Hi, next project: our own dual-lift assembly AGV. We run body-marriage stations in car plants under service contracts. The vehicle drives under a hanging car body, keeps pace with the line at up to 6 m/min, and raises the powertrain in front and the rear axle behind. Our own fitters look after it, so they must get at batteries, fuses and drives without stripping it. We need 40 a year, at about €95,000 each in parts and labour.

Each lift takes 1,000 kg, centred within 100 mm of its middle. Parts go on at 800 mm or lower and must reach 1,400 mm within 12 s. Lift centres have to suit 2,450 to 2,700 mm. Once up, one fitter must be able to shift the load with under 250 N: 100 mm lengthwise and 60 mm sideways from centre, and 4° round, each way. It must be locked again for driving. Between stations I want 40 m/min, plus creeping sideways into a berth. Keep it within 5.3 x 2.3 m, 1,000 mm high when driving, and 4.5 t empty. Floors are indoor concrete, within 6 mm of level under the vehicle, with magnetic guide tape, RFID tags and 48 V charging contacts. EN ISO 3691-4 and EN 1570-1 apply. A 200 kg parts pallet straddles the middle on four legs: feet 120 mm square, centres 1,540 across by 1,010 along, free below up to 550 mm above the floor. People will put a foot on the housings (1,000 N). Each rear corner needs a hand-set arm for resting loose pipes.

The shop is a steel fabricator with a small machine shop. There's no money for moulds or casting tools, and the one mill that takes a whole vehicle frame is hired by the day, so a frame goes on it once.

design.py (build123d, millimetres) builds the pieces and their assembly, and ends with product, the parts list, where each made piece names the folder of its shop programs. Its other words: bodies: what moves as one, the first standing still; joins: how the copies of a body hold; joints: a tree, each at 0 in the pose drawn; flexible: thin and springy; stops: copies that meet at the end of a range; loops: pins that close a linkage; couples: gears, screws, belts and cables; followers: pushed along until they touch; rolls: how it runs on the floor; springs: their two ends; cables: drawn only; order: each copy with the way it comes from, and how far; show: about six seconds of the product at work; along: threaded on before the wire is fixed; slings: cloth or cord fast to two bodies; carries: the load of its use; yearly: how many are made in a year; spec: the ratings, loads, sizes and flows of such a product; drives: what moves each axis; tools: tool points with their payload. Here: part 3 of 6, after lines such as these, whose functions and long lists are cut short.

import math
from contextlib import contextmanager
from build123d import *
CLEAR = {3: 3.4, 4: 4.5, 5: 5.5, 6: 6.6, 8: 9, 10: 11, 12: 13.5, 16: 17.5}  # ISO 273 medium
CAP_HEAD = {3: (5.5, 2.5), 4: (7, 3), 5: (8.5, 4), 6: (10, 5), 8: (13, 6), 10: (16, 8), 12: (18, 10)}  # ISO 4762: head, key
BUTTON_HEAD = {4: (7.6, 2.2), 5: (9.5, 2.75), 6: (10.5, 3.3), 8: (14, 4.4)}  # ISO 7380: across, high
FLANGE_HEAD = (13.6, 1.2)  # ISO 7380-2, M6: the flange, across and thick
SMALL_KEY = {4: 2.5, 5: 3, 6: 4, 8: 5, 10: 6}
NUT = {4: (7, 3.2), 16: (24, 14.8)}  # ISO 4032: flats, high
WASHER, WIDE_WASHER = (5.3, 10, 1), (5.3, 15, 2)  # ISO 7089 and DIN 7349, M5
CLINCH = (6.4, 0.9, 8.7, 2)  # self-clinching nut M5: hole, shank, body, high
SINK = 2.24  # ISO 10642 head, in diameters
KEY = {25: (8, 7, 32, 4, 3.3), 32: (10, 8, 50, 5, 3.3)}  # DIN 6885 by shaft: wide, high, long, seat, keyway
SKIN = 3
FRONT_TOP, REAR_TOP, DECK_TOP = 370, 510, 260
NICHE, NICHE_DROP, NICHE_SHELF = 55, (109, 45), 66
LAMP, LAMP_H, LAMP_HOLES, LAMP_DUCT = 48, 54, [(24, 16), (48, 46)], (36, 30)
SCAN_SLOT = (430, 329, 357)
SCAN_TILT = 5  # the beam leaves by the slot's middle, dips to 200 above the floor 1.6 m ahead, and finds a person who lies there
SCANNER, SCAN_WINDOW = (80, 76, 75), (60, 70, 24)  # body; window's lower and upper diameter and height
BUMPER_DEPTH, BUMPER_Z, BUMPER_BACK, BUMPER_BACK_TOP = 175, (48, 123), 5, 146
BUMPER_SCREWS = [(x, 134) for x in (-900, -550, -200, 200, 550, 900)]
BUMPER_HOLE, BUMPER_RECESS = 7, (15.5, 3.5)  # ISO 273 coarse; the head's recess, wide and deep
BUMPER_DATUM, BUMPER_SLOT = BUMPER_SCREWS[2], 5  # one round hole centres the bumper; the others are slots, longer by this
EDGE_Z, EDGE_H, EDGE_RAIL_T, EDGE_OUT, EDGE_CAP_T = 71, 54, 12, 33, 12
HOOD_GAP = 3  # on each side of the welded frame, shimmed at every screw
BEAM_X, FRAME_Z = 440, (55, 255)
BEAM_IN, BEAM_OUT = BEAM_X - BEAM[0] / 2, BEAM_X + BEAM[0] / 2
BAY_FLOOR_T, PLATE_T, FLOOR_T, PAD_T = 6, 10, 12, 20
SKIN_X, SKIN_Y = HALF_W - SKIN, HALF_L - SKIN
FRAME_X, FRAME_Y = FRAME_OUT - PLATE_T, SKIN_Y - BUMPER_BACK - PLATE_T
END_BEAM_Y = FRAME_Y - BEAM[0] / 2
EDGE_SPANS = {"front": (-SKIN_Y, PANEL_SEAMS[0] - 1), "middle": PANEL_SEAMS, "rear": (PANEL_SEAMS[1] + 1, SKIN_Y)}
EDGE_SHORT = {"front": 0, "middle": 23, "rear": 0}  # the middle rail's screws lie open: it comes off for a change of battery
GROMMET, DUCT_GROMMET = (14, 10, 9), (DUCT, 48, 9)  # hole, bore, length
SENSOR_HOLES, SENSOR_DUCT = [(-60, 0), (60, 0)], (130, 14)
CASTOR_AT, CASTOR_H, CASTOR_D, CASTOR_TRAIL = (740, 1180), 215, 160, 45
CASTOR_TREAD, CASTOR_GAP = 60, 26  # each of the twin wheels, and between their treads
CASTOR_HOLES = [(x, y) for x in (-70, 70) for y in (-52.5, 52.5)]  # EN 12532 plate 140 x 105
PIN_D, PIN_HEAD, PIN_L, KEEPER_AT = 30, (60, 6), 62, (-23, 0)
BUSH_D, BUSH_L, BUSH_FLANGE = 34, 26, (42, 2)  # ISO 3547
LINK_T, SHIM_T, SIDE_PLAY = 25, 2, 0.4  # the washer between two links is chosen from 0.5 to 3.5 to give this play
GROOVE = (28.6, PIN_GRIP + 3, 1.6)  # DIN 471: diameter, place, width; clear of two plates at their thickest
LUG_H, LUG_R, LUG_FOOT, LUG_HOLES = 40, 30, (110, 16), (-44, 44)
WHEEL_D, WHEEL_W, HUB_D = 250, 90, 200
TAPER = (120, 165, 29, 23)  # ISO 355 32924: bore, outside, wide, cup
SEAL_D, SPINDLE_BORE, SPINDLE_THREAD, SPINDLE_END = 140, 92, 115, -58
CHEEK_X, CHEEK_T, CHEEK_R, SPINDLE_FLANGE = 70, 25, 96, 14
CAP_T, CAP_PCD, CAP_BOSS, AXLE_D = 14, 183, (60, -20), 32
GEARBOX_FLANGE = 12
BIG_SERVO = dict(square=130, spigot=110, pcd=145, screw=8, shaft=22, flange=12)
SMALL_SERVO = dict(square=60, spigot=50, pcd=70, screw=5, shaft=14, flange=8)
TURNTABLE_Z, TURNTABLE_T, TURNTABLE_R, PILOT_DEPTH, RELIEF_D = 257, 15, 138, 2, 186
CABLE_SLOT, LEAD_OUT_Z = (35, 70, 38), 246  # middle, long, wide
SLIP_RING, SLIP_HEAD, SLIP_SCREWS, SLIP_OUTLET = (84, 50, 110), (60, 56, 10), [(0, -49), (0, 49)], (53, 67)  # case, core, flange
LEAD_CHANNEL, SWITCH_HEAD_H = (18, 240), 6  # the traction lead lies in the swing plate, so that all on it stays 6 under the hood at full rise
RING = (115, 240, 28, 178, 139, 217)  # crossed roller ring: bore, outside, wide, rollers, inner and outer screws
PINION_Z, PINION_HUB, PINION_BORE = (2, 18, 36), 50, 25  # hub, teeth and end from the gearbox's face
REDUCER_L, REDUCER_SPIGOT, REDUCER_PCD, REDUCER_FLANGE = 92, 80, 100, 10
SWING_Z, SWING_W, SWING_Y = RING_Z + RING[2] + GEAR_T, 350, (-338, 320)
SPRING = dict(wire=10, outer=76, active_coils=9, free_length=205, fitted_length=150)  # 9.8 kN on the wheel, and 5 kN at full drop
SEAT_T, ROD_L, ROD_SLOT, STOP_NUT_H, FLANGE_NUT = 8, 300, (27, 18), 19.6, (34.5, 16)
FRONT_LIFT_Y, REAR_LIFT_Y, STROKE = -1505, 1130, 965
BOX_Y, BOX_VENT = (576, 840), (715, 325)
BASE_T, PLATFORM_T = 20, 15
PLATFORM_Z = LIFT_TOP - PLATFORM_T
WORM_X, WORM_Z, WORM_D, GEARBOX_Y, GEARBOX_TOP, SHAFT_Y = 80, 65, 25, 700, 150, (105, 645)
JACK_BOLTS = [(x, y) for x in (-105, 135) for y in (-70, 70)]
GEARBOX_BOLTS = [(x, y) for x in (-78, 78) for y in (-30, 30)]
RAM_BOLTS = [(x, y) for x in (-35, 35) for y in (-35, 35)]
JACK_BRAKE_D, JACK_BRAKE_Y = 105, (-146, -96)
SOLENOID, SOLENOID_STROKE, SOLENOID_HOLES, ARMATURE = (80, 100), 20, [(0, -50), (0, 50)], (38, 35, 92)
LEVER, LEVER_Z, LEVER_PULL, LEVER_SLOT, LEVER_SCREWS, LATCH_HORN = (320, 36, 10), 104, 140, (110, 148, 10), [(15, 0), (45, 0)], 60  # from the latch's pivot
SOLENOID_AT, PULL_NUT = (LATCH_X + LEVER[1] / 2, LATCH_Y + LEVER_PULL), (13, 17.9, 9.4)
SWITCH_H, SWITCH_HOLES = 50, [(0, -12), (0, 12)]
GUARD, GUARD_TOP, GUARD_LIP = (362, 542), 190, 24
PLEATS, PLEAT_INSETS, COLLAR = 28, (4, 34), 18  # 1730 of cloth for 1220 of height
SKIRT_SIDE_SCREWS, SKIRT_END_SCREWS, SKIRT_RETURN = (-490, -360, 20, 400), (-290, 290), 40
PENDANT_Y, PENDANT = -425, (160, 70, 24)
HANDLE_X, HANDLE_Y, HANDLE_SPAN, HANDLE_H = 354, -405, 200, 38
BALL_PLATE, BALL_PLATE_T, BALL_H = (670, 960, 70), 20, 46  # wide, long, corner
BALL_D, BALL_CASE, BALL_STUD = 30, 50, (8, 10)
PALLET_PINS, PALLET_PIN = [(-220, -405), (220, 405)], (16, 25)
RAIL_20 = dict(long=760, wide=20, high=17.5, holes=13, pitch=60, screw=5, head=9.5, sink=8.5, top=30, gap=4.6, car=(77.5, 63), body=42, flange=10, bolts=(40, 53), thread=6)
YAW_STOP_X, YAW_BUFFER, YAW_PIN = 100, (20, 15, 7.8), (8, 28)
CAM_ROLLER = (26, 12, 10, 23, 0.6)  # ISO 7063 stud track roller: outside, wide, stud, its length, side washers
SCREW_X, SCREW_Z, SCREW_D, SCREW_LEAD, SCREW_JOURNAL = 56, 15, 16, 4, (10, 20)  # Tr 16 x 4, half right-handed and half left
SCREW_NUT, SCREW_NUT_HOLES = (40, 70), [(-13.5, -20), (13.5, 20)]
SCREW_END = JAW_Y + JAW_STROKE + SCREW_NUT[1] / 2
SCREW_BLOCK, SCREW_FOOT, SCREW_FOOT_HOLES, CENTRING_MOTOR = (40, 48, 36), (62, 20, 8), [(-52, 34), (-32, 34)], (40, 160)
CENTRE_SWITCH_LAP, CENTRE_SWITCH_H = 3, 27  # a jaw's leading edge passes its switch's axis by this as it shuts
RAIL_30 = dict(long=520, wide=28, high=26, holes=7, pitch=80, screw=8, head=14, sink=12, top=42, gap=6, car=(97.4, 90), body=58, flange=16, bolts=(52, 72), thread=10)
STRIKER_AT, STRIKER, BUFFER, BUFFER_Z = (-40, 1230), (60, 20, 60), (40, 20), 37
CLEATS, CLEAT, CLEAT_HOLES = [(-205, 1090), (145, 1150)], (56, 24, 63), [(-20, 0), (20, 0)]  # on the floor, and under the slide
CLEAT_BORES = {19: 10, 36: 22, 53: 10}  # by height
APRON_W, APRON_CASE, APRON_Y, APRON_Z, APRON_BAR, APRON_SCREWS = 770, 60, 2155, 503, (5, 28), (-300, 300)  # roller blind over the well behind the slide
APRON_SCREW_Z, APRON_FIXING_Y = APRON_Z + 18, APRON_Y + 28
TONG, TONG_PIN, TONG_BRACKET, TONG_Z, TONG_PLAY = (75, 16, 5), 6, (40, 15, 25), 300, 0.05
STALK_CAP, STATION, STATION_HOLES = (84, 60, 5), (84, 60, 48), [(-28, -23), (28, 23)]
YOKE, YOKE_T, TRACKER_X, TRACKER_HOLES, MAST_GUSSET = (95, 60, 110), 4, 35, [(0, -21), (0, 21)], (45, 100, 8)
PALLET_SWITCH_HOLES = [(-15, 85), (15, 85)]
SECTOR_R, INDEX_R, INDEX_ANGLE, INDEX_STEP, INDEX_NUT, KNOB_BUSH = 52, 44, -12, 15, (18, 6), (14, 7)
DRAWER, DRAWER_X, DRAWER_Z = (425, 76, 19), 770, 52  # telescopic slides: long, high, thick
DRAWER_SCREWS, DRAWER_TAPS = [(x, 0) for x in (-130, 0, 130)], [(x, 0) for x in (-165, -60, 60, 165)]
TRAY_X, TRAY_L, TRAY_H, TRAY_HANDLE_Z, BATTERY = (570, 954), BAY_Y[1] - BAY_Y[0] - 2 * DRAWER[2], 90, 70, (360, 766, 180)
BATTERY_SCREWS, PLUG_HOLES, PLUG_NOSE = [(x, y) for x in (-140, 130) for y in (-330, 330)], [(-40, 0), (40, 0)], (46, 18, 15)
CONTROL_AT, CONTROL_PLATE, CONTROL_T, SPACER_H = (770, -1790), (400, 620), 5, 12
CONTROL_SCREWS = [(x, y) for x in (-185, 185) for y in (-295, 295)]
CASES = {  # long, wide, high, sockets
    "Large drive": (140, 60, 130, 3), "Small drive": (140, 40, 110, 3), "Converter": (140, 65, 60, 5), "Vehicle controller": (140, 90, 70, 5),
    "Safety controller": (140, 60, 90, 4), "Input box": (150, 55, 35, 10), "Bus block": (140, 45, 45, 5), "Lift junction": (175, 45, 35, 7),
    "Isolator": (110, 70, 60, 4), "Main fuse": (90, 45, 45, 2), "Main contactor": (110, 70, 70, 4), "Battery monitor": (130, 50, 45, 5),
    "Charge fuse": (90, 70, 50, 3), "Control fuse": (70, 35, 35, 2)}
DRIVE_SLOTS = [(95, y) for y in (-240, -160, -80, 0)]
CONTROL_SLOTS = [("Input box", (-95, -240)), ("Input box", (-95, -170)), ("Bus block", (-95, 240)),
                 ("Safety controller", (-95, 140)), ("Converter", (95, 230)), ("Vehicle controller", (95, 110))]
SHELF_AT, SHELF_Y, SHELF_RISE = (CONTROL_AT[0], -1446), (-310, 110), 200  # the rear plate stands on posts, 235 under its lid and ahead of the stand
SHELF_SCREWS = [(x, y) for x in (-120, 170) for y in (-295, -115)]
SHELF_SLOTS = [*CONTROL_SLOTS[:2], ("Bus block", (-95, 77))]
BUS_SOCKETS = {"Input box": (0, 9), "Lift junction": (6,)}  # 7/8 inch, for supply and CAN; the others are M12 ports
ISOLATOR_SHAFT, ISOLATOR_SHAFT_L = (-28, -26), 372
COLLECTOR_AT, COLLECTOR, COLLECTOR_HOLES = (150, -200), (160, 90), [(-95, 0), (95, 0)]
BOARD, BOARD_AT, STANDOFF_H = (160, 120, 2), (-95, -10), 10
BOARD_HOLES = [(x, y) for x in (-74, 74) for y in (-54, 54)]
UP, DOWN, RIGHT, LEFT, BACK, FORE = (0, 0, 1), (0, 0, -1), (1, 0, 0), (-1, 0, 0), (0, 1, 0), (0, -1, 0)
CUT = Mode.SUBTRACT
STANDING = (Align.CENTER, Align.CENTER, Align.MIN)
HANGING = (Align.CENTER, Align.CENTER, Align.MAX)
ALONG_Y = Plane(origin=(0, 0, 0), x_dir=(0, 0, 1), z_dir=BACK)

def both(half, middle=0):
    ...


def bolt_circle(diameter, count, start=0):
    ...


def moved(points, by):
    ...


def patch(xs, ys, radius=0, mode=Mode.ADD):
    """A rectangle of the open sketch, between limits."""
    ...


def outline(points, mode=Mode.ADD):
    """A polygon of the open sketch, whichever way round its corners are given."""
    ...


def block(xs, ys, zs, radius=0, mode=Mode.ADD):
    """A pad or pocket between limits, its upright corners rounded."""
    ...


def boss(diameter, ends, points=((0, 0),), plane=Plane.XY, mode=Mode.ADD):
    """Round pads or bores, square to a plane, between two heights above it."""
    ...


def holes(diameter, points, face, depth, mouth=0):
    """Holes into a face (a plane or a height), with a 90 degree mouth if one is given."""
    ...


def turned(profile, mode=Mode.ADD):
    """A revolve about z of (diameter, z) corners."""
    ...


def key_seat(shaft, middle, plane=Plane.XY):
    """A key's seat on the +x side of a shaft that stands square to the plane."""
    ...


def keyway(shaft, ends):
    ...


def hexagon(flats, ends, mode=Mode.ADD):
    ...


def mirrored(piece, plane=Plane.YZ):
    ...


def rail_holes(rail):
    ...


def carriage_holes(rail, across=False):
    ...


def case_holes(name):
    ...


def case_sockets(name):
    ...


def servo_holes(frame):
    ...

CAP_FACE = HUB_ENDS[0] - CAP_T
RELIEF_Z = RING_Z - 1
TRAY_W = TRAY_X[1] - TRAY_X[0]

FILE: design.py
def control_plate(ys, screws, units):
    with BuildPart() as part:
        block(both(CONTROL_PLATE[0] / 2), ys, (0, CONTROL_T), 8)
        holes(CLEAR[6], screws, CONTROL_T, CONTROL_T)
        slots = [*units, *[("Large drive", at) for at in DRIVE_SLOTS]]
        holes(5, [p for name, at in slots for p in moved(case_holes(name), at)], CONTROL_T, CONTROL_T)
        holes(3, moved(BOARD_HOLES, BOARD_AT), CONTROL_T, CONTROL_T)
    return part.part


def make_control_plate():
    return control_plate(both(CONTROL_PLATE[1] / 2), CONTROL_SCREWS, CONTROL_SLOTS)


def make_control_shelf():
    return control_plate(SHELF_Y, SHELF_SCREWS, SHELF_SLOTS)


def make_brake_board():
    with BuildPart() as part:
        Box(*BOARD, align=STANDING)
        holes(3.2, BOARD_HOLES, BOARD[2], BOARD[2])
    return part.part

# ======== Bought: standard parts

def make_cap_screw(size, long):
    head, key = CAP_HEAD[size]
    with BuildPart() as part:
        boss(head, (0, size))
        boss(size, (-long, 0))
        hexagon(key, (size / 2, size), CUT)
    return part.part


def make_button_screw(size, long):
    head, high = BUTTON_HEAD[size]
    with BuildPart() as part:
        turned([(0, -long), (size, -long), (size, 0), (head, 0), (0.9 * head, 0.4 * high), (0.5 * head, high), (0, high)])
        hexagon(SMALL_KEY[size], (0.4 * high, high), CUT)
    return part.part


def make_flanged_screw():
    (head, high), (flange, thick) = BUTTON_HEAD[6], FLANGE_HEAD
    with BuildPart() as part:
        turned([(0, -10), (6, -10), (6, 0), (flange, 0), (flange, thick), (head, thick), (0.5 * head, high), (0, high)])
        hexagon(SMALL_KEY[6], (0.4 * high, high), CUT)
    return part.part


def make_sunk_screw(size, long):
    with BuildPart() as part:
        turned([(0, -long), (size, -long), (size, (1 - SINK) * size / 2), (SINK * size, 0), (0, 0)])
        hexagon(SMALL_KEY[size], (-0.4 * size, 0), CUT)
    return part.part


def make_set_screw():
    with BuildPart() as part:
        boss(5, (-8, 0))
        hexagon(2.5, (-3, 0), CUT)
    return part.part


def make_nut(size):
    flats, high = NUT[size]
    with BuildPart() as part:
        hexagon(flats, (0, high))
        holes(size, [(0, 0)], high, high)
    return part.part


def make_stop_nut():
    flats, high = NUT[16]
    with BuildPart() as part:
        hexagon(flats, (0, high))
        boss(22.6, (high, STOP_NUT_H))
        holes(16, [(0, 0)], STOP_NUT_H, STOP_NUT_H)
    return part.part


def make_flange_nut():
    flange, high = FLANGE_NUT
    with BuildPart() as part:
        hexagon(NUT[16][0], (0, high))
        turned([(0, 0), (flange, 0), (flange, 2.4), (22, 5), (0, 5)])
        holes(16, [(0, 0)], high, high)
    return part.part


def make_yaw_pin():
    across, long = YAW_PIN
    with BuildPart() as part:
        boss(across, (0, long))
        chamfer(part.edges().filter_by(GeomType.CIRCLE), 0.5)
    return part.part


def ring(bore, outside, ends):
    with BuildPart() as part:
        boss(outside, ends)
        boss(bore, ends, mode=CUT)
    return part.part


def make_spring_rod():
    with BuildPart() as part:
        boss(16, (-ROD_L, 0))
    return part.part


def make_wheel_spring():
    return ring(SPRING["outer"] - 2 * SPRING["wire"], SPRING["outer"], (0, SPRING["fitted_length"]))


def make_support_washer():
    return ring(PIN_D + 0.2, BUSH_FLANGE[0], (0, SHIM_T))


def make_pad_washer():
    return ring(*WASHER[:2], (0, WASHER[2]))


def make_wide_washer():
    return ring(*WIDE_WASHER[:2], (0, WIDE_WASHER[2]))


def make_spacer():
    return ring(6.4, 12, (0, SPACER_H))


def make_hood_shim():
    return ring(6.4, 18, (0, HOOD_GAP))


def make_knob_bush():
    return ring(10.2, KNOB_BUSH[0] - 0.1, (0, KNOB_BUSH[1]))


def make_circlip():
    with BuildPart() as part:
        with BuildSketch():
            Circle(GROOVE[0] / 2 + 3.5)
            patch((0, GROOVE[0] / 2 + 5), both(6))
            Circle(GROOVE[0] / 2, mode=CUT)
            patch((0, PIN_D), both(2.1), mode=CUT)
        extrude(amount=1.5)
    return part.part


def make_flanged_bush():
    flange, wall = BUSH_FLANGE
    with BuildPart() as part:
        turned([(PIN_D, wall), (flange, wall), (flange, 0), (BUSH_D, 0), (BUSH_D, wall + 1 - BUSH_L), (BUSH_D - 0.7, wall - BUSH_L), (PIN_D, wall - BUSH_L)])
    return part.part


def make_key(shaft):
    wide, high, long, _, _ = KEY[shaft]
    with BuildPart() as part:
        with BuildSketch():
            SlotOverall(long, wide)
        extrude(amount=high)
        chamfer(part.faces().sort_by(Axis.Z)[0].edges() + part.faces().sort_by(Axis.Z)[-1].edges(), 0.3 if wide < 10 else 0.5)
    return part.part


def make_king_pin():
    with BuildPart() as part:
        turned([(0, -13), (8, -13), (8, 0), (10, 0), (10, 10), (16, 10), (16, 17), (0, 17)])
        hexagon(5, (12.8, 17), CUT)
    return part.part


def make_tong_pin(bars):
    across, long = TONG_PIN, bars * TONG[2] + 0.2
    with BuildPart() as part:
        turned([(0, -6), (5, -6), (5, 0), (across, 0), (across, long), (10, long), (10, long + 4.5), (0, long + 4.5)])
        hexagon(3, (long + 2, long + 4.5), CUT)
    return part.part


def make_clinch_nut():
    hole, shank, body, high = CLINCH
    with BuildPart() as part:
        turned([(5, -shank), (hole, -shank), (hole, 0), (body, 0), (body, high), (5, high)])
    return part.part


def make_pallet_pin():
    across, high = PALLET_PIN
    with BuildPart() as part:
        turned([(0, -15), (10, -15), (10, 0), (across, 0), (across, high - 10), (across - 7, high), (0, high)])
        hexagon(5, (high - 6, high), CUT)
    return part.part


STANDOFF_M = 3  # both threads, major diameter
STANDOFF_PITCH = 0.5  # thread pitch
STANDOFF_L = 10  # length of the hexagon, the height that it gives
STANDOFF_STUD = 6  # stud length
STANDOFF_AF = 5.5  # width across flats
STANDOFF_DEPTH = 6  # female thread depth


def make_standoff():
    up, down = (Align.CENTER, Align.CENTER, Align.MIN), (Align.CENTER, Align.CENTER, Align.MAX)
    with BuildPart() as standoff:
        Cylinder(0.59 * STANDOFF_AF, STANDOFF_L, align=up)
        chamfer(standoff.edges().filter_by(GeomType.CIRCLE), 0.08 * STANDOFF_AF)  # turned ends, which cut the hexagon's corners
        with BuildSketch():
            RegularPolygon(STANDOFF_AF / 2, 6, major_radius=False, rotation=30)
        extrude(amount=STANDOFF_L, mode=Mode.INTERSECT)
        with Locations((0, 0, STANDOFF_L)):
            Cylinder(STANDOFF_M / 2, STANDOFF_DEPTH, align=down, mode=Mode.SUBTRACT)  # female thread, at its major diameter
        Cylinder(STANDOFF_M / 2 - 0.65 * STANDOFF_PITCH, 1.5 * STANDOFF_PITCH, align=down)  # undercut
        with Locations((0, 0, -1.5 * STANDOFF_PITCH)):
            Cylinder(STANDOFF_M / 2, STANDOFF_STUD - 1.5 * STANDOFF_PITCH, align=down)  # stud
        chamfer(standoff.edges().group_by(Axis.Z)[0], 0.6 * STANDOFF_PITCH)
    return standoff.part


def grommet(hole, bore, long):
    with BuildPart() as part:
        turned([(bore, -long), (hole - 1, -long), (hole + 0.08, 1 - long), (hole + 0.08, 0), (hole + 4, 0), (hole + 3, 1.5), (bore + 2, 1.5), (bore, 0)])
    return part.part


def make_grommet():
    return grommet(*GROMMET)


def make_stalk_grommet():
    return grommet(*GROMMET[:2], 20)


def make_duct_grommet():
    return grommet(*DUCT_GROMMET)


CLEAT_GRIP = 21


def make_cable_clamp():  # its stacked jaws are drawn as one
    high = CLEAT[2]
    with BuildPart() as part:
        block(both(CLEAT[0] / 2), both(CLEAT[1] / 2), (0, high), 4)
        for z, bore in CLEAT_BORES.items():
            boss(bore, both(CLEAT[1]), [(0, z)], Plane.XZ, CUT)
        holes(CLEAR[6], CLEAT_HOLES, high, high)
        holes(11, CLEAT_HOLES, high, high - CLEAT_GRIP)
    return part.part


def make_rubber_buffer():
    with BuildPart() as part:
        boss(BUFFER[0], (0, BUFFER[1]))
        boss(8, (-23, 0))
        holes(8, [(0, 0)], BUFFER[1], 8)
    return part.part


def make_star_knob():
    with BuildPart() as part:
        turned([(0, -20), (10, -20), (10, 0), (28, 0), (28, 3), (18, 6), (18, 17), (50, 20), (50, 30), (40, 34), (0, 34)])
        holes(14, bolt_circle(56, 7), 34, 17)
    return part.part


INDEX_D = 12  # body's thread
INDEX_PITCH = 1.5  # thread pitch, fine
INDEX_PIN = 6  # pin diameter, hardened, -0.02 to -0.05
INDEX_TRAVEL = 6  # the pin stands out by, and draws back by
INDEX_THREAD = 20  # thread length under the hexagon
INDEX_AF = 14  # hexagon across flats
INDEX_HEX = 7  # hexagon height
INDEX_KNOB = 25  # knob diameter
INDEX_KNOBH = 24  # knob height


def make_index_body():
    with BuildPart() as body:
        Cylinder(INDEX_D / 2, INDEX_THREAD, align=(Align.CENTER, Align.CENTER, Align.MAX))
        chamfer(body.edges().group_by(Axis.Z)[0], 0.6 * INDEX_PITCH)
        with BuildSketch():
            RegularPolygon(INDEX_AF / 2, 6, major_radius=False)
        extrude(amount=INDEX_HEX)
        Cylinder(INDEX_PIN / 2 + 0.03, 4 * INDEX_THREAD, mode=Mode.SUBTRACT)
    return body.part


def make_index_plunger():
    low, r = INDEX_HEX + 0.3, INDEX_KNOB / 2  # the knob's underside
    with BuildPart() as plunger:
        with Locations((0, 0, -INDEX_THREAD - INDEX_TRAVEL)):
            Cylinder(INDEX_PIN / 2, INDEX_THREAD + INDEX_TRAVEL + low + 1, align=(Align.CENTER, Align.CENTER, Align.MIN))
        chamfer(plunger.edges().group_by(Axis.Z)[0], 0.08 * INDEX_PIN)
        with BuildSketch(Plane.XZ):
            with BuildLine():
                neck = Spline((0.62 * r, low), (0.94 * r, low + 0.55 * INDEX_KNOBH), tangents=((-0.1, 1), (1, 0.9)))
                rim = ThreePointArc(neck @ 1, (r, low + 0.65 * INDEX_KNOBH), (0.93 * r, low + 0.76 * INDEX_KNOBH))
                crown = Spline(rim @ 1, (0, low + INDEX_KNOBH), tangents=((-0.6, 0.5), (-1, 0)))
                Polyline(crown @ 1, (0, low), neck @ 0)
            make_face()
        revolve(axis=Axis.Z)
    return plunger.part


def make_index_nut():
    flats, high = INDEX_NUT
    with BuildPart() as part:
        hexagon(flats, (0, high))
        holes(INDEX_D, [(0, 0)], high, high)
    return part.part


def make_grab_handle():
    half = HANDLE_SPAN / 2
    with BuildPart() as part:
        with BuildLine(Plane.YZ):
            FilletPolyline((-half, 0), (-half, HANDLE_H - 7), (half, HANDLE_H - 7), (half, 0), radius=22)
        with BuildSketch():
            with Locations((0, -half)):
                Circle(7)
        sweep()
        boss(6, (0, 12), [(0, y) for y in both(half)], mode=CUT)
    return part.part


# ======== Bought: bearings, guides and wheels

def make_taper_cup():
    _, outside, _, cup = TAPER
    with BuildPart() as part:
        turned([(outside - 17, 0), (outside - 3, 0), (outside, 1.5), (outside, cup), (outside - 7, cup)])
    return part.part


def make_taper_cone():
    bore, outside, wide, cup = TAPER
    with BuildPart() as part:
        turned([(bore, 0), (bore + 12, 0), (bore + 12, 2.3), (outside - 16.06, 2.3), (outside - 7.06, cup), (SEAL_D, cup + 2), (SEAL_D, wide), (bore + 3, wide), (bore, wide - 1.5)])
    return part.part


def make_lip_seal():
    with BuildPart() as part:
        turned([(SEAL_D, 3), (SEAL_D + 6, 3), (SEAL_D + 6, 9), (TAPER[1] - 6, 9), (TAPER[1] - 6, 0), (TAPER[1], 0), (TAPER[1], 12), (SEAL_D + 3, 12), (SEAL_D, 5)])
    return part.part


def make_lock_nut():
    with BuildPart() as part:
        turned([(SPINDLE_THREAD, 0), (137, 0), (150, 4), (150, 19), (SPINDLE_THREAD, 19)])
        with BuildSketch():
            with PolarLocations(75, 4):
                Rectangle(10, 12)
        extrude(amount=19, mode=CUT)
    return part.part


def make_tyre():
    with BuildPart() as part:
        Cylinder(WHEEL_D / 2, WHEEL_W)
        fillet(part.edges().filter_by(GeomType.CIRCLE), 8)
        Cylinder(HUB_D / 2, WHEEL_W, mode=CUT)
    return part.part


def make_slewing_outer_ring():
    _, outside, wide, rollers, _, circle = RING
    with BuildPart() as part:
        turned([(rollers + 0.1, 0), (outside - 1, 0), (outside, 0.5), (outside, wide), (rollers + 0.1, wide), (rollers + 0.1, 22), (rollers + 16.1, 14), (rollers + 0.1, 6)])
        holes(CLEAR[8], bolt_circle(circle, 12), wide, wide)
        holes(14, bolt_circle(circle, 12), wide, 8.6)
    return part.part


def make_slewing_inner_ring():
    bore, _, wide, rollers, circle, _ = RING
    with BuildPart() as part:
        turned([(bore, 0), (rollers, 0), (rollers, 6), (rollers + 16, 14), (rollers, 22), (rollers, wide), (bore + 2, wide), (bore, wide - 1)])
        holes(8, bolt_circle(circle, 12, 15), wide, wide)
    return part.part


def rail_section(rail, gap=0):
    half, high = rail["wide"] / 2 + gap, rail["high"]
    side = [(half, 0), (half, 0.35 * high), (half - 0.14 * high, 0.5 * high), (half - 0.14 * high, 0.6 * high), (half, 0.75 * high), (half, high + gap)]
    return side + [(-y, z) for y, z in side[::-1]]


def profile_rail(rail):
    with BuildPart() as part:
        with BuildSketch(Plane.YZ):
            outline(rail_section(rail))
        extrude(amount=rail["long"] / 2, both=True)
        holes(CLEAR[rail["screw"]], rail_holes(rail), rail["high"], rail["high"])
        holes(rail["head"], rail_holes(rail), rail["high"], rail["sink"])
    return part.part


def carriage(rail):
    (long, wide), top = rail["car"], rail["top"]
    with BuildPart() as part:
        block(both(long / 2), both(rail["body"] / 2), (rail["gap"], top - 1))
        block(both(0.35 * long), both(wide / 2), (top - rail["flange"], top))
        with BuildSketch(Plane.YZ):
            outline(rail_section(rail, 0.04))
        extrude(amount=long, both=True, mode=CUT)
        holes(rail["thread"], carriage_holes(rail), top, rail["flange"])
    return part.part


def make_slide_rail():
    return profile_rail(RAIL_30)


def make_slide_carriage():
    return carriage(RAIL_30)


def make_float_rail():
    return profile_rail(RAIL_20)


def make_float_carriage():
    return carriage(RAIL_20)


def make_ball_unit():
    stud, long = BALL_STUD
    with BuildPart() as part:
        turned([(0, -long), (stud, -long), (stud, 0), (BALL_CASE, 0), (BALL_CASE, BALL_H - 12), (BALL_D + 5, BALL_H - 7), (0, BALL_H - 7)])
        with Locations((0, 0, BALL_H - BALL_D / 2)):
            Sphere(BALL_D / 2)
        for side in (-1, 1):
            block((side * 23, side * BALL_CASE), both(BALL_CASE / 2), (0, 12), mode=CUT)
    return part.part


ROLLER_RACE, ROLLER_RIB = 16, 20


def make_roller_stud():
    _, wide, stud, long, washer = CAM_ROLLER
    top = wide + 2 * washer
    with BuildPart() as part:
        boss(stud, (-long, 0))
        boss(ROLLER_RACE, (0, top))
        for ends in ((0, washer - 0.05), (top - washer + 0.05, top)):
            boss(ROLLER_RIB, ends)
        hexagon(5, (top - 5, top), CUT)
    return part.part


def make_centring_roller():
    outside, wide, _, _, washer = CAM_ROLLER
    return ring(ROLLER_RACE + 0.05, outside, (washer, washer + wide))


def drawer_member(walls, hollows, screws):
    """One of a telescopic slide's three rails, z from the wall: its section as (half height, depths). Balls, stops and locks are not drawn"""
    with BuildPart() as part:
        with BuildSketch(Plane.YZ):
            for rows, mode in ((walls, Mode.ADD), (hollows, CUT)):
                for half, depths in rows:
                    patch(both(half), depths, mode=mode)
        extrude(amount=DRAWER[0] / 2, both=True)
        for bore, points in screws.items():
            holes(bore, points, DRAWER[2], DRAWER[2])
    return part.part


def make_drawer_outer_rail():
    return drawer_member([(DRAWER[1] / 2, (0, 13))], [(35.5, (2.5, 10.5)), (32, (10, 13))], {CLEAR[6]: DRAWER_SCREWS})


def make_drawer_middle_rail():
    return drawer_member([(35.4, (2.6, 10.4)), (28, (10, 16.5))], [(8, (2.6, 6.5)), (24.1, (9, 14)), (20.1, (13, 16.5))], {14: DRAWER_SCREWS})


def make_drawer_inner_rail():
    return drawer_member([(24, (9.1, 13.9)), (20, (13, DRAWER[2]))], [], {6: DRAWER_TAPS})


def make_castor_plate():
    with BuildPart() as part:
        block(both(87.5), both(70), (-10, 0), 12)
        turned([(0, -10), (80, -10), (80, -16), (100, -16), (100, -26), (0, -26)])
        holes(CLEAR[12], CASTOR_HOLES, 0, 10)
    return part.part


CASTOR_AXLE = (CASTOR_TRAIL, CASTOR_D / 2 - CASTOR_H)


def make_castor_fork():
    y, z = CASTOR_AXLE
    with BuildPart() as part:
        turned([(0, -26.1), (100.2, -26.1), (100.2, -15.9), (80.2, -15.9), (80.2, -10.05), (125, -10.05), (125, -38), (0, -38)])
        with BuildSketch(Plane.YZ):
            outline([(-55, -38), (58, -38), (y + 28, z), (y - 26, z - 10)])
            with Locations((y, z)):
                Circle(29)
                Circle(12.55, mode=CUT)
        extrude(amount=10, both=True)
    return part.part


def make_castor_wheels():
    inner, outer = CASTOR_GAP / 2, CASTOR_GAP / 2 + CASTOR_TREAD
    side = [(25, 10.2), (60, 10.2), (60, inner), (CASTOR_D - 8, inner), (CASTOR_D, inner + 4), (CASTOR_D, outer - 4), (CASTOR_D - 8, outer),
            (125, outer), (115, outer - 12), (60, outer - 12), (55, outer), (0, outer)]
    with BuildPart() as part:
        turned(side + [(d, -z) for d, z in side[::-1]])
    return part.part


# ======== Bought: motors, gearboxes and jacks

SERVO_SHAFT_L = {22: 42, 14: 30}


def servo_socket(frame, stack):
    return (0, frame["square"] / 2 + 7, stack[0] - 35)


def servo_stator(frame, stack):
    """The flange's face lies on z = 0 and the shaft points down."""
    square, flange = frame["square"], frame["flange"]
    _, out, at = servo_socket(frame, stack)
    with BuildPart() as part:
        block(both(square / 2), both(square / 2), (0, flange), square / 15)
        boss(frame["spigot"] - 0.04, (-3, 0))
        boss(square - 4, (flange, stack[0]))
        boss(square / 10 + 12, (square / 3, out), [(at, 0)], ALONG_Y)
        boss(0.55 * square + 1, (flange + 5, stack[0] - 8), mode=CUT)
        boss(frame["shaft"] + 0.1, (-3, stack[0]), mode=CUT)
        holes(CLEAR[frame["screw"]], servo_holes(frame), flange, flange)
    return part.part


def servo_rotor(frame, stack):
    with BuildPart() as part:
        boss(frame["shaft"], (-SERVO_SHAFT_L[frame["shaft"]], stack[0] + stack[1] + 8))
        boss(0.55 * frame["square"], (frame["flange"] + 5.1, stack[0] - 8.1))
    return part.part


def servo_brake(frame, stack):
    return ring(frame["shaft"] + 0.2, 0.85 * frame["square"], (0, stack[1]))


def servo_encoder(frame, stack):
    with BuildPart() as part:
        boss(30 + frame["square"] / 4, (0, stack[2]))
        chamfer(part.edges().sort_by(Axis.Z)[-1], 3)
        boss(frame["shaft"] + 1, (0, 9), mode=CUT)
    return part.part


def make_wheel_gearbox():
    face, nose = CHEEK_X + CHEEK_T, CAP_BOSS[1] + 4
    with BuildPart() as part:
        block(both(65), both(65), (face, face + GEARBOX_FLANGE), 9)
        boss(BIG_SERVO["spigot"] - 0.04, (face - 15, face))
        boss(SPINDLE_BORE - 2, (nose, face))
        turned([(0, nose), (AXLE_D + 0.1, nose), (AXLE_D + 0.1, -0.1), (66, -0.1), (66, 58.1), (40.1, 58.1), (40.1, 102.1), (24, 102.1),
                (24, 103.5), (BIG_SERVO["spigot"], 103.5), (BIG_SERVO["spigot"], 110), (0, 110)], CUT)
        holes(CLEAR[8], servo_holes(BIG_SERVO), face + GEARBOX_FLANGE, GEARBOX_FLANGE)
    return part.part


AXLE_KEY = (CAP_FACE + CAP_BOSS[1]) / 2


def make_wheel_gearbox_output():
    with BuildPart() as part:
        turned([(0, CAP_FACE), (AXLE_D - 2, CAP_FACE), (AXLE_D - 0.04, CAP_FACE + 1), (AXLE_D - 0.04, 0), (65, 0), (65, 58), (0, 58)])
        key_seat(AXLE_D, AXLE_KEY)
    return part.part


def clamp_hub(outside, long, bore, depth):
    """A gearbox's input: its mouth is at z = 0, and it is drawn shut on the motor's shaft."""
    with BuildPart() as part:
        boss(outside, (-long, 0))
        holes(bore, [(0, 0)], 0, depth, bore + 1)
        block((0, outside), both(0.75), (-depth / 2, 0), mode=CUT)
    return part.part


def make_wheel_gearbox_input():
    return clamp_hub(40, 43.5, BIG_SERVO["shaft"], 38)


def make_reducer():
    with BuildPart() as part:
        block(both(43), both(43), (-REDUCER_FLANGE, 0), 6)
        boss(REDUCER_SPIGOT - 0.04, (-REDUCER_L, 0))
        turned([(0, 3), (PINION_BORE + 0.1, 3), (PINION_BORE + 0.1, -19.9), (51, -19.9), (51, -45.1), (28.1, -45.1), (28.1, -86.1), (16, -86.1),
                (16, 3.5 - REDUCER_L), (SMALL_SERVO["spigot"], 3.5 - REDUCER_L), (SMALL_SERVO["spigot"], -REDUCER_L), (0, -REDUCER_L)], CUT)
        holes(CLEAR[6], bolt_circle(REDUCER_PCD, 4, 45), 0, REDUCER_FLANGE)
        boss(5, (-REDUCER_L, 12 - REDUCER_L), servo_holes(SMALL_SERVO), mode=CUT)
    return part.part


PINION_KEY = 17.5


def make_reducer_output():
    with BuildPart() as part:
        turned([(0, -45), (50, -45), (50, -20), (PINION_BORE - 0.04, -20), (PINION_BORE - 0.04, PINION_Z[2] - 1), (PINION_BORE - 2, PINION_Z[2]), (0, PINION_Z[2])])
        key_seat(PINION_BORE, PINION_KEY)
    return part.part


def make_reducer_input():
    return clamp_hub(28, 40.5, SMALL_SERVO["shaft"], 25)


SLIP_BEARING, SLIP_BEARING_Z = (65, 7), SWING_Z - 10  # its own ball bearing, 61810


def make_slip_ring_rotor():
    """Its outlet lies in the turntable's slot, and ends beside the tyre."""
    _, core, flange = SLIP_RING
    with BuildPart() as part:
        boss(flange, (RELIEF_Z, RELIEF_Z + 4))
        boss(core, (RELIEF_Z, SWING_Z + PAD_T))
        boss(SLIP_BEARING[0], both(SLIP_BEARING[1] / 2, SLIP_BEARING_Z))
        block((5, SLIP_OUTLET[1]), both(CABLE_SLOT[2] / 2 - 1), (TURNTABLE_Z, RELIEF_Z))
        block(SLIP_OUTLET, both(CABLE_SLOT[2] / 2 - 1), (LEAD_OUT_Z - 11, TURNTABLE_Z))
        holes(CLEAR[5], SLIP_SCREWS, RELIEF_Z + 4, 4)
    return part.part


def make_slip_ring_case():
    (case, core, _), (long, wide, high) = SLIP_RING, SLIP_HEAD
    with BuildPart() as part:
        boss(case, (RELIEF_Z + 4.1, SWING_Z - 1))
        block(both(long / 2), both(wide / 2), (SWING_Z - 1, SWING_Z + PAD_T + high), 8)
        boss(core + 0.1, (RELIEF_Z, SWING_Z + PAD_T + 0.1), mode=CUT)
        boss(SLIP_BEARING[0] + 0.1, both(SLIP_BEARING[1] / 2 + 0.05, SLIP_BEARING_Z), mode=CUT)
    return part.part


WORM_PLANE = Plane((WORM_X, 0, WORM_Z), UP, BACK)
JACK_TUBES, JACK_FOOT, JACK_TOP = (130, 100, 75, 50), 26, 410
JACK_HEAD_H, JACK_COLLAR, JACK_FLOAT = 18, (66, PLATFORM_Z - 13, PLATFORM_Z - 7), 2
JACK_CROWN, JACK_ROCK = 500, 0.8  # radius of the ram's end, and the play under its collar: the head may tilt 1 degree


def make_jack_housing():
    with BuildPart() as part:
        block((-120, 150), both(88), (BASE_T, BASE_T + 14), 10)
        block((-88, 118), both(88), (BASE_T, 115), 20)
        boss(JACK_TUBES[0] + 10, (BASE_T, JACK_TOP))
        boss(JACK_TUBES[0] + 0.1, (JACK_FOOT - 0.05, JACK_TOP - 5.95), mode=CUT)
        boss(JACK_TUBES[1] + 0.2, (JACK_FOOT - 2, JACK_TOP), mode=CUT)
        boss(WORM_D + 0.1, both(90), plane=WORM_PLANE, mode=CUT)
        boss(31, both(40.1), plane=WORM_PLANE, mode=CUT)
        holes(CLEAR[12], JACK_BOLTS, BASE_T + 14, 14)
    return part.part


def make_jack_brake():
    far, near = JACK_BRAKE_Y
    with BuildPart() as part:
        turned([(WORM_D + 0.2, far), (JACK_BRAKE_D - 6, far), (JACK_BRAKE_D, far + 3), (JACK_BRAKE_D, near), (56, near), (56, -88), (WORM_D + 0.2, -88)])
    return part.part


def make_jack_wheel():
    return ring(JACK_TUBES[1] + 0.1, JACK_TUBES[0], (JACK_FOOT, JACK_TOP - 6))


def make_jack_outer_stage():
    return ring(JACK_TUBES[2] + 0.1, JACK_TUBES[1], (JACK_FOOT, JACK_TOP + 6))


def make_jack_middle_stage():
    return ring(JACK_TUBES[3] + 0.1, JACK_TUBES[2], (JACK_FOOT, JACK_TOP + 12))


def make_jack_ram():
    with BuildPart() as part:
        boss(JACK_TUBES[3], (JACK_FOOT, JACK_COLLAR[1]))
        block(both(JACK_COLLAR[0] / 2), both(JACK_TUBES[3] / 2), JACK_COLLAR[1:], 10)
        with Locations(Pos(0, 0, JACK_COLLAR[2] - JACK_CROWN) * Rot(90, 0, 0)):
            Sphere(JACK_CROWN, mode=Mode.INTERSECT)
    return part.part


def make_jack_head():
    """It keeps the ram from turning but floats and rocks on its crowned end, so that the scissors alone guide the platform."""
    with BuildPart() as part:
        boss(JACK_TUBES[0], (PLATFORM_Z - JACK_HEAD_H, PLATFORM_Z))
        boss(JACK_TUBES[3] + 2 * JACK_FLOAT, (PLATFORM_Z - JACK_HEAD_H, JACK_COLLAR[1]), mode=CUT)
        block(both(JACK_COLLAR[0] / 2 + JACK_FLOAT), both(JACK_TUBES[3] / 2 + JACK_FLOAT + 0.5), (JACK_COLLAR[1] - JACK_ROCK, JACK_COLLAR[2]), 12, CUT)
        holes(10, RAM_BOLTS, PLATFORM_Z, JACK_HEAD_H)
    return part.part


WORM_KEY, BEVEL_KEY = SHAFT_Y[0] + 24, SHAFT_Y[1] - 24


def make_jack_worm():
    with BuildPart() as part:
        boss(WORM_D, (JACK_BRAKE_Y[0] + 2, SHAFT_Y[0] + 45))
        boss(29.5, both(40))
        key_seat(WORM_D, WORM_KEY)
    return part.part


def make_line_shaft():
    near, far = SHAFT_Y
    with BuildPart() as part:
        boss(30, SHAFT_Y)
        for hub, bore in (((near, near + 50), (near, near + 46)), ((far - 50, far), (far - 46, far))):
            boss(46, hub)
            boss(WORM_D, bore, mode=CUT)
            keyway(WORM_D, bore)
    return part.part


def make_bevel_gearbox():
    axle = Plane((0, 0, WORM_Z), UP, BACK)
    with BuildPart() as part:
        block(both(92), both(45), (BASE_T, BASE_T + 10), 6)
        block(both(45), both(45), (BASE_T, BASE_T + 90), 4)
        boss(80, (BASE_T, GEARBOX_TOP))
        block(both(65), both(65), (GEARBOX_TOP - 16, GEARBOX_TOP), 9)
        turned([(0, WORM_Z + 21), (40.1, WORM_Z + 21), (40.1, GEARBOX_TOP - 4.9), (24, GEARBOX_TOP - 4.9), (24, GEARBOX_TOP - 3.5),
                (BIG_SERVO["spigot"], GEARBOX_TOP - 3.5), (BIG_SERVO["spigot"], GEARBOX_TOP), (0, GEARBOX_TOP)], CUT)
        boss(WORM_D + 0.1, (-45, 35), plane=axle, mode=CUT)
        boss(71, (-34.1, -19), plane=axle, mode=CUT)
        holes(CLEAR[10], GEARBOX_BOLTS, BASE_T + 10, 10)
        holes(8, servo_holes(BIG_SERVO), GEARBOX_TOP, 16)
    return part.part


def make_bevel_gearbox_output():
    with BuildPart() as part:
        boss(WORM_D, (SHAFT_Y[1] - 45, GEARBOX_Y + 34.9))
        boss(70, (GEARBOX_Y - 34, GEARBOX_Y - 20.5))
        key_seat(WORM_D, BEVEL_KEY)
    return part.part


def make_bevel_gearbox_input():
    return clamp_hub(40, GEARBOX_TOP - WORM_Z - 26.1, BIG_SERVO["shaft"], 38)


SCREW_AXLE = [(SCREW_Z, 0)]


def screw_block(motor=None):
    """A bearing of the centring screw, which comes from -y. One holds the bevel gears of the motor, which hangs through the platform."""
    (wide, long, high), (reach, start, thick) = SCREW_BLOCK, SCREW_FOOT
    with BuildPart() as part:
        block(both(wide / 2), (0, long), (0, high), 3)
        block((-reach, 0), (start, long), (0, thick), 3)
        if motor:
            boss(motor[0], (-motor[1], 0), [(0, long / 2)])
        boss(SCREW_JOURNAL[0] + 0.05, (0, SCREW_JOURNAL[1] + 1), SCREW_AXLE, ALONG_Y, CUT)
        holes(CLEAR[6], SCREW_FOOT_HOLES, thick, thick)
    return part.part


def make_centring_motor():
    return screw_block(CENTRING_MOTOR)


def make_centring_bearing():
    return mirrored(screw_block(), Plane.XZ)


def make_centring_screw():
    with BuildPart() as part:
        boss(SCREW_D, both(SCREW_END - 0.05), SCREW_AXLE, ALONG_Y)
        boss(SCREW_JOURNAL[0], both(SCREW_END + SCREW_JOURNAL[1]), SCREW_AXLE, ALONG_Y)
    return part.part


def make_centring_nut():
    (wide, long), top = SCREW_NUT, RAIL_20["top"]
    with BuildPart() as part:
        block(both(wide / 2), both(long / 2), (3, top), 2)
        boss(SCREW_D + 0.1, both(long), SCREW_AXLE, ALONG_Y, CUT)
        holes(6, SCREW_NUT_HOLES, top, 14)
    return part.part


PULL_NUT_Z = LUG_H + LEVER_Z + LEVER[2]
PULL_ROD_TOP = PULL_NUT_Z + PULL_NUT[2] + 5


def make_solenoid():
    (across, high), (core, low, top) = SOLENOID, ARMATURE
    with BuildPart() as part:
        block(both(20), both(SOLENOID_HOLES[1][1] + 8), (0, 4), 4)
        boss(across, (0, high))
        chamfer(part.edges().sort_by(Axis.Z)[-1], 3)
        boss(core + 0.1, (low - SOLENOID_STROKE - 0.05, top + 0.05), mode=CUT)
        boss(8.1, (top, high), mode=CUT)
        holes(CLEAR[5], SOLENOID_HOLES, 4, 4)
    return part.part


def make_solenoid_plunger():
    """Its conical pole is drawn flat"""
    with BuildPart() as part:
        boss(ARMATURE[0], ARMATURE[1:])
        boss(8, (ARMATURE[2], PULL_ROD_TOP))
    return part.part


def make_pull_nut():
    flats, flange, high = PULL_NUT
    with BuildPart() as part:
        hexagon(flats, (0, high))
        turned([(0, 0), (flange, 0), (flange, 1.2), (flats - 1, 2.6), (0, 2.6)])
        holes(8, [(0, 0)], high, high)
    return part.part


def make_bellows():
    """Drawn folded: pleats between two collars."""
    high, (crest, root) = PLATFORM_Z - GUARD_TOP, PLEAT_INSETS
    pitch = (high - 2 * COLLAR) / PLEATS
    rows = [(crest, 0), (crest, COLLAR), *[(inset, COLLAR + pitch * (k + up)) for k in range(PLEATS) for inset, up in ((root, 0.5), (crest, 1))], (crest, high)]
    with BuildPart() as part:
        for wall, mode in ((0, Mode.ADD), (3, CUT)):
            sections = []
            for inset, z in rows:
                with BuildSketch(Plane.XY.offset(z), mode=Mode.PRIVATE) as plan:
                    Rectangle(2 * (GUARD[0] - inset - wall), 2 * (GUARD[1] - inset - wall))
                sections.append(plan.sketch.face())
            loft(sections, ruled=True, mode=mode)
        holes(14, [(PENDANT_Y, high - 9)], Plane.YZ.offset(GUARD[0]), 2 * GUARD[0])
    return part.part


APRON_FRONT, APRON_T, APRON_ROLL = REAR_LIFT_Y + BOX_Y[1], 1.5, (46, 55)
APRON_AXLE = [(APRON_Y, APRON_Z + APRON_T - APRON_ROLL[1] / 2)]


def make_apron_roller():
    top = REAR_TOP - SKIN
    with BuildPart() as part:
        block(both(APRON_W / 2 + 8), (APRON_Y - APRON_CASE / 2, APRON_FIXING_Y + 6), (top - APRON_CASE, top))
        fillet(part.edges().filter_by(Axis.X).group_by(Axis.Z)[0], 12)
        boss(APRON_ROLL[1] + 2, both(APRON_W / 2 + 1), APRON_AXLE, Plane.YZ, CUT)
        block(both(APRON_W / 2 + 1), (APRON_FRONT, APRON_Y), (APRON_Z - 2, APRON_Z + APRON_T + 0.5), mode=CUT)
        boss(APRON_ROLL[0], both(APRON_W / 2 + 1), APRON_AXLE, Plane.YZ)
        holes(5, [(x, APRON_FIXING_Y) for x in APRON_SCREWS], top, 7)
    return part.part


def make_apron():
    with BuildPart() as part:
        with BuildSketch(Plane.YZ):
            patch((APRON_FRONT + APRON_BAR[0], APRON_Y), (APRON_Z, APRON_Z + APRON_T))
            with Locations(*APRON_AXLE):
                Circle(APRON_ROLL[1] / 2)
                Circle(APRON_ROLL[0] / 2, mode=CUT)
        extrude(amount=APRON_W / 2, both=True)
    return part.part

def make_apron_bar():
    thick, high = APRON_BAR
    with BuildPart() as part:
        block(both(APRON_W / 2), (APRON_FRONT, APRON_FRONT + thick), (APRON_Z, APRON_Z + high))
        holes(CLEAR[5], [(x, APRON_SCREW_Z) for x in APRON_SCREWS], Plane.XZ.offset(-APRON_FRONT), thick)
    return part.part


# ======== Bought: supply, controls and sensors

SOCKET_H = 8


def cased(name):
    """A unit in a case with two fixing lugs, its sockets on top"""
    long, wide, high, count = CASES[name]
    with BuildPart() as part:
        block(both(long / 2 + 15), both(wide / 2), (0, 4), 3)
        block(both(long / 2), both(wide / 2), (0, high), 3)
        boss(16 if count > 4 else 24, (high, high + SOCKET_H), case_sockets(name))
        if name in BUS_SOCKETS:
            boss(22, (high, high + SOCKET_H), [case_sockets(name)[k] for k in BUS_SOCKETS[name]])
        if name.endswith("drive"):
            with BuildSketch(Plane.XY.offset(10)):
                with Locations((0, wide / 2)):
                    with GridLocations(12, 0, 10, 1):
                        Rectangle(7, 12)
            extrude(amount=high, mode=CUT)
        if name == "Isolator":
            boss(8, (high, ISOLATOR_SHAFT_L), [ISOLATOR_SHAFT])
            boss(16, (ISOLATOR_SHAFT_L - 20, ISOLATOR_SHAFT_L), [ISOLATOR_SHAFT])
            block(*[both(4, at) for at in ISOLATOR_SHAFT], (ISOLATOR_SHAFT_L - 12, ISOLATOR_SHAFT_L), mode=CUT)
        holes(CLEAR[5], case_holes(name), 4, 4)
    return part.part


BATTERY_X, BATTERY_SOCKET = (5 - TRAY_W / 2, 5 - TRAY_W / 2 + BATTERY[0]), 105


def make_battery():
    wide, high, deep = PLUG_NOSE
    with BuildPart() as part:
        block(BATTERY_X, both(BATTERY[1] / 2), (SKIN, SKIN + BATTERY[2]))
        chamfer(part.edges(), 6)
        block((BATTERY_X[0] - 20, BATTERY_X[0]), both(27), both(13, BATTERY_SOCKET))
        block(both(deep + 1, BATTERY_X[0] - 20), both(wide / 2 + 1), both(high / 2 + 1, BATTERY_SOCKET), mode=CUT)
        boss(8, (SKIN, SKIN + 16), BATTERY_SCREWS, mode=CUT)
    return part.part


def make_battery_plug():
    """Stands on the main beam; the pack's socket slides onto it with the tray."""
    (wide, high, deep), reach = PLUG_NOSE, sum(TRAY_X) / 2 + BATTERY_X[0] - 20 - BEAM_OUT
    with BuildPart() as part:
        block(both(wide / 2), both(high / 2), (reach, reach + deep))
        chamfer(part.edges().group_by(Axis.Z)[-1], 3)
        block(both(30), both(18), (0, reach), 4)
        block(both(50), both(30), (0, 8), 6)
        holes(CLEAR[6], PLUG_HOLES, 8, 8)
    return part.part


def make_charging_collector():
    long, wide = COLLECTOR
    with BuildPart() as part:
        block(both(long / 2 + 28), both(wide / 2 + 8), (0, 6), 6)
        block(both(long / 2), both(wide / 2), (-22, 40), 8)
        for x in both(long / 4):
            block(both(20, x), both(38), (-35, -22), 4)
        boss(28, (40, 48))
        holes(CLEAR[8], COLLECTOR_HOLES, 6, 6)
    return part.part


def floor_sensor(long, wide):
    with BuildPart() as part:
        block(both(long / 2), both(wide / 2), (0, 25), 4)
        holes(CLEAR[6], SENSOR_HOLES, 25, 25)
        holes(12, SENSOR_HOLES, 25, 13)
    return part.part


def make_tape_sensor():
    return floor_sensor(200, 36)


def make_tag_reader():
    return floor_sensor(160, 70)


SCAN_Z = sum(SCAN_SLOT[1:]) / 2 + (SKIN_Y - END_BEAM_Y) * math.tan(math.radians(SCAN_TILT))


def make_safety_scanner():
    """It scans in the middle of its window."""
    low, top, high = SCAN_WINDOW
    with BuildPart() as part:
        block(both(72), both(20), (0, 4), 4)
        block(both(30), both(20), (0, 12))
        with Locations(Pos(0, 0, SCAN_Z - FRAME_Z[1]) * Rot(SCAN_TILT, 0, 0) * Pos(0, 0, -high / 2)):
            Box(*SCANNER, align=HANGING)
            Cone(low / 2, top / 2, high, align=STANDING)
        holes(CLEAR[6], SENSOR_HOLES, 4, 4)
    return part.part


FAN_S = 120  # side of the square frame
FAN_T = 38  # depth of the frame
FAN_P = 105  # pitch of the four screw holes
FAN_HOLE = 4.3  # screw hole
FAN_FL = 5  # thickness of each of the two flanges
FAN_BORE = 115.6  # air duct's inner diameter
FAN_HUB = 54  # rotor hub's diameter
FAN_BLADES = 5  # blades
FAN_ARMS = 4  # struts that hold the motor
FAN_ARM = 4.5  # depth of the struts
FAN_WIRE = 1.6  # lead's outer diameter


def make_fan_frame():
    with BuildPart() as frame:
        with BuildSketch(Plane.XY, Plane.XY.offset(FAN_T - FAN_FL)):
            RectangleRounded(FAN_S, FAN_S, (FAN_S - FAN_P) * 0.42)
        extrude(amount=FAN_FL)
        with Locations((0, 0, FAN_T / 2)):
            Cylinder(FAN_S / 2 - 0.2, FAN_T)
            Cylinder(FAN_BORE / 2, FAN_T, mode=Mode.SUBTRACT)
        with Locations((0, 0, FAN_ARM / 2)):
            Cylinder(FAN_HUB / 2, FAN_ARM)  # motor's base, with the circuit board inside
        reach = (FAN_BORE + 1 - FAN_HUB) / 2 + 1
        for k in range(FAN_ARMS):
            with Locations(Location((0, 0, 0), (0, 0, 360 / FAN_ARMS * k - 90)) * Location((FAN_HUB / 2 - 1 + reach / 2, 0, FAN_ARM / 2))):
                Box(reach, 2 * FAN_WIRE + 1.4, FAN_ARM)
        with Locations(*[(x, y, FAN_T / 2) for x in (-FAN_P / 2, FAN_P / 2) for y in (-FAN_P / 2, FAN_P / 2)]):
            Cylinder(FAN_HOLE / 2, FAN_T, mode=Mode.SUBTRACT)
        with Locations((0, -FAN_HUB / 2 + 1 - FAN_S / 2, FAN_WIRE / 2)):
            Box(2 * FAN_WIRE + 0.1, FAN_S, FAN_WIRE + 0.1, mode=Mode.SUBTRACT)  # the leads' channel, out through the flange
    return frame.part


def make_fan_rotor():
    low, high = FAN_ARM + 0.4, FAN_T - 0.5
    tall, tip = high - low - 0.8, FAN_BORE / 2 - 0.012 * FAN_S - 0.1
    with BuildPart() as blade:
        for r, lean in ((FAN_HUB / 2 - 0.6, 48), (tip + 2, 28)):
            c, s = math.cos(math.radians(lean)), math.sin(math.radians(lean))
            half = tall / s / 2 * 0.94
            with BuildSketch(Plane((r, 0, (low + high) / 2), (0, c, s), (1, 0, 0))):
                with BuildLine():
                    ThreePointArc((-half, 0), (0, half * 0.14 + 0.5 + FAN_S / 150), (half, 0))
                    ThreePointArc((half, 0), (0, half * 0.14), (-half, 0))
                make_face()
        loft()
        with Locations((0, 0, (low + high) / 2)):
            Cylinder(tip, high - low, mode=Mode.INTERSECT)
    with BuildPart() as rotor:
        with Locations((0, 0, (low + high) / 2)):
            Cylinder(FAN_HUB / 2, high - low)
        fillet(rotor.edges().group_by(Axis.Z)[-1], FAN_HUB * 0.04)
        for k in range(FAN_BLADES):
            add(blade.part.rotate(Axis.Z, 360 / FAN_BLADES * k))
    return rotor.part


def make_fan_leads():
    start, end = -FAN_HUB / 2 + 0.9, -FAN_S / 2 - 12  # the first 12 mm of about 300
    with BuildPart() as leads:
        with Locations(*[Location((x, (start + end) / 2, FAN_WIRE / 2), (90, 0, 0)) for x in (-FAN_WIRE / 2, FAN_WIRE / 2)]):
            Cylinder(FAN_WIRE / 2 - 0.02, start - end)
    return leads.part


def make_bumper():
    """The screws' heads lie in recesses of its steel backing plate, behind the housing's panel."""
    with BuildPart() as part:
        block(both(SKIN_X), (-BUMPER_DEPTH, 0), BUMPER_Z)
        fillet(part.edges().filter_by(lambda e: e.center().Y < -1), 8)
        block(both(FRAME_X - PLATE_T), (0, BUMPER_BACK), (BUMPER_Z[0], BUMPER_BACK_TOP))
        for wide, deep in ((BUMPER_HOLE, BUMPER_BACK), BUMPER_RECESS):
            holes(wide, [BUMPER_DATUM], Plane.XZ, deep)
            with BuildSketch(Plane.XZ) as slots:
                with Locations(*[at for at in BUMPER_SCREWS if at != BUMPER_DATUM]):
                    SlotCenterToCenter(BUMPER_SLOT, wide)
            extrude(slots.sketch, -deep, mode=CUT)
    return part.part


EDGE_LENGTHS = {which: end - start - 2 * EDGE_SHORT[which] for which, (start, end) in EDGE_SPANS.items()}


def safety_edge(which):
    with BuildPart() as part:
        with BuildSketch(Plane.YZ.offset(EDGE_SHORT[which])):
            patch(both(18), (5, 9))
            patch(both(12), (5, EDGE_RAIL_T + 1))
            patch(both(21), (EDGE_RAIL_T, EDGE_OUT), 7)
            patch(both(16), (EDGE_RAIL_T + 4, EDGE_OUT - 4), 4, CUT)
        extrude(amount=EDGE_LENGTHS[which])
    return part.part


def make_edge_cap():
    with BuildPart() as part:
        block((-EDGE_CAP_T, 0), both(EDGE_H / 2), (5, EDGE_OUT))
        fillet(part.edges().group_by(Axis.X)[0], 3)
        with BuildSketch(Plane.YZ):
            patch(both(16.04), (EDGE_RAIL_T + 3.96, EDGE_OUT - 3.96), 4)
        extrude(amount=15)
    return part.part


def make_corner_lamp():
    wall = NICHE_SHELF - SKIN
    with BuildPart() as part:
        boss(LAMP, (4, LAMP_H), [(26, 28)])
        fillet(part.edges().sort_by(Axis.Z)[-1], 10)
        block((28, wall), (16, 56), (8, LAMP_H - 1), 3)
        holes(4, LAMP_HOLES, Plane.YZ.offset(wall), 8)
    return part.part


def make_stop_station():
    long, wide, high = STATION
    with BuildPart() as part:
        block(both(long / 2), both(wide / 2), (0, high), 8)
        fillet(part.edges().group_by(Axis.Z)[-1], 5)
        boss(29, (high, high + 8))
        holes(16.2, [(0, 0)], high + 8, 25)
        boss(22, (wide / 2, wide / 2 + 5), [(x, high / 2) for x in both(19)], Plane.XZ)
        boss(4, (0, 10), STATION_HOLES, mode=CUT)
    return part.part


def make_stop_button():
    with BuildPart() as part:
        turned([(0, -12), (16, -12), (16, 14), (30, 14), (30, 21), (20, 26), (0, 27)])
    return part.part


def make_lift_pendant():
    long, high, deep = PENDANT
    with BuildPart() as part:
        block(both(long / 2), (-high, 0), (0, deep), 4)
        boss(24, (deep, deep + 3), [(x, -high / 2 - 4) for x in (-45, 0, 45)])
        holes(CLEAR[6], [(y - PENDANT_Y, -PLATFORM_T / 2) for y in SKIRT_SIDE_SCREWS[:2]], deep, deep)
    return part.part


def make_reset_button():
    with BuildPart() as part:
        turned([(0, -16), (16, -16), (16, 0), (24, 0), (22, 3), (14, 3), (13, 5), (0, 5)])
    return part.part


def make_centre_switch():
    with BuildPart() as part:
        boss(12, (-PLATFORM_T, CENTRE_SWITCH_H))
        hexagon(17, (0, 4))
    return part.part


def make_tracking_sensor():
    with BuildPart() as part:
        block(both(30), both(27), (-45, 0), 5)
        boss(24, (0, YOKE_T + 3))
        holes(4, TRACKER_HOLES, 0, 10)
    return part.part


def make_pallet_switch():
    with BuildPart() as part:
        block(both(24), both(15), (65, 140), 3)
        block(both(32), both(26), (135, 185), 12)
        fillet(part.edges().group_by(Axis.Z)[-1], 8)
        holes(CLEAR[5], PALLET_SWITCH_HOLES, Plane.XZ.offset(15), 30)
    return part.part


def make_end_switch():
    with BuildPart() as part:
        block(both(18), both(18), (0, SWITCH_H), 2)
        holes(CLEAR[4], SWITCH_HOLES, SWITCH_H, SWITCH_H)
        holes(8, SWITCH_HOLES, SWITCH_H, SWITCH_H - 32)
    return part.part


def make_steering_switch():
    with BuildPart() as part:
        boss(12, (-PAD_T, 0))
        hexagon(17, (0, SWITCH_HEAD_H))
    return part.part


# ======== Places, joins, joints and order of assembly

PLACES, BODIES, STEPS = {}, {"frame": []}, [[]]
JOINS, JOINTS, STOPS, LOOPS, COUPLES, FOLLOWERS, SPRINGS, SLINGS, DRIVES, TOOLS, WHEELS, CABLES = ([] for _ in range(12))


def plain(vector):
    return [round(v, 3) + 0.0 for v in Vector(vector)]


def facing(point, z, x=None, y=None):
    """A place whose z axis, and x or y axis, point as given."""
    return Plane(origin=point, x_dir=Vector(y).cross(Vector(z)) if y else x, z_dir=z).location


def place_of(copy):
    piece, _, number = copy.rpartition("-")
    return PLACES[piece][int(number) - 1]


def join(how, first, *others):
    JOINS.extend([first, other, how] for other in others)


def couple(follows, drive, ratio, between, **kind):
    COUPLES.append({"follows": follows, "drive": drive, "ratio": ratio, "between": between, **kind})
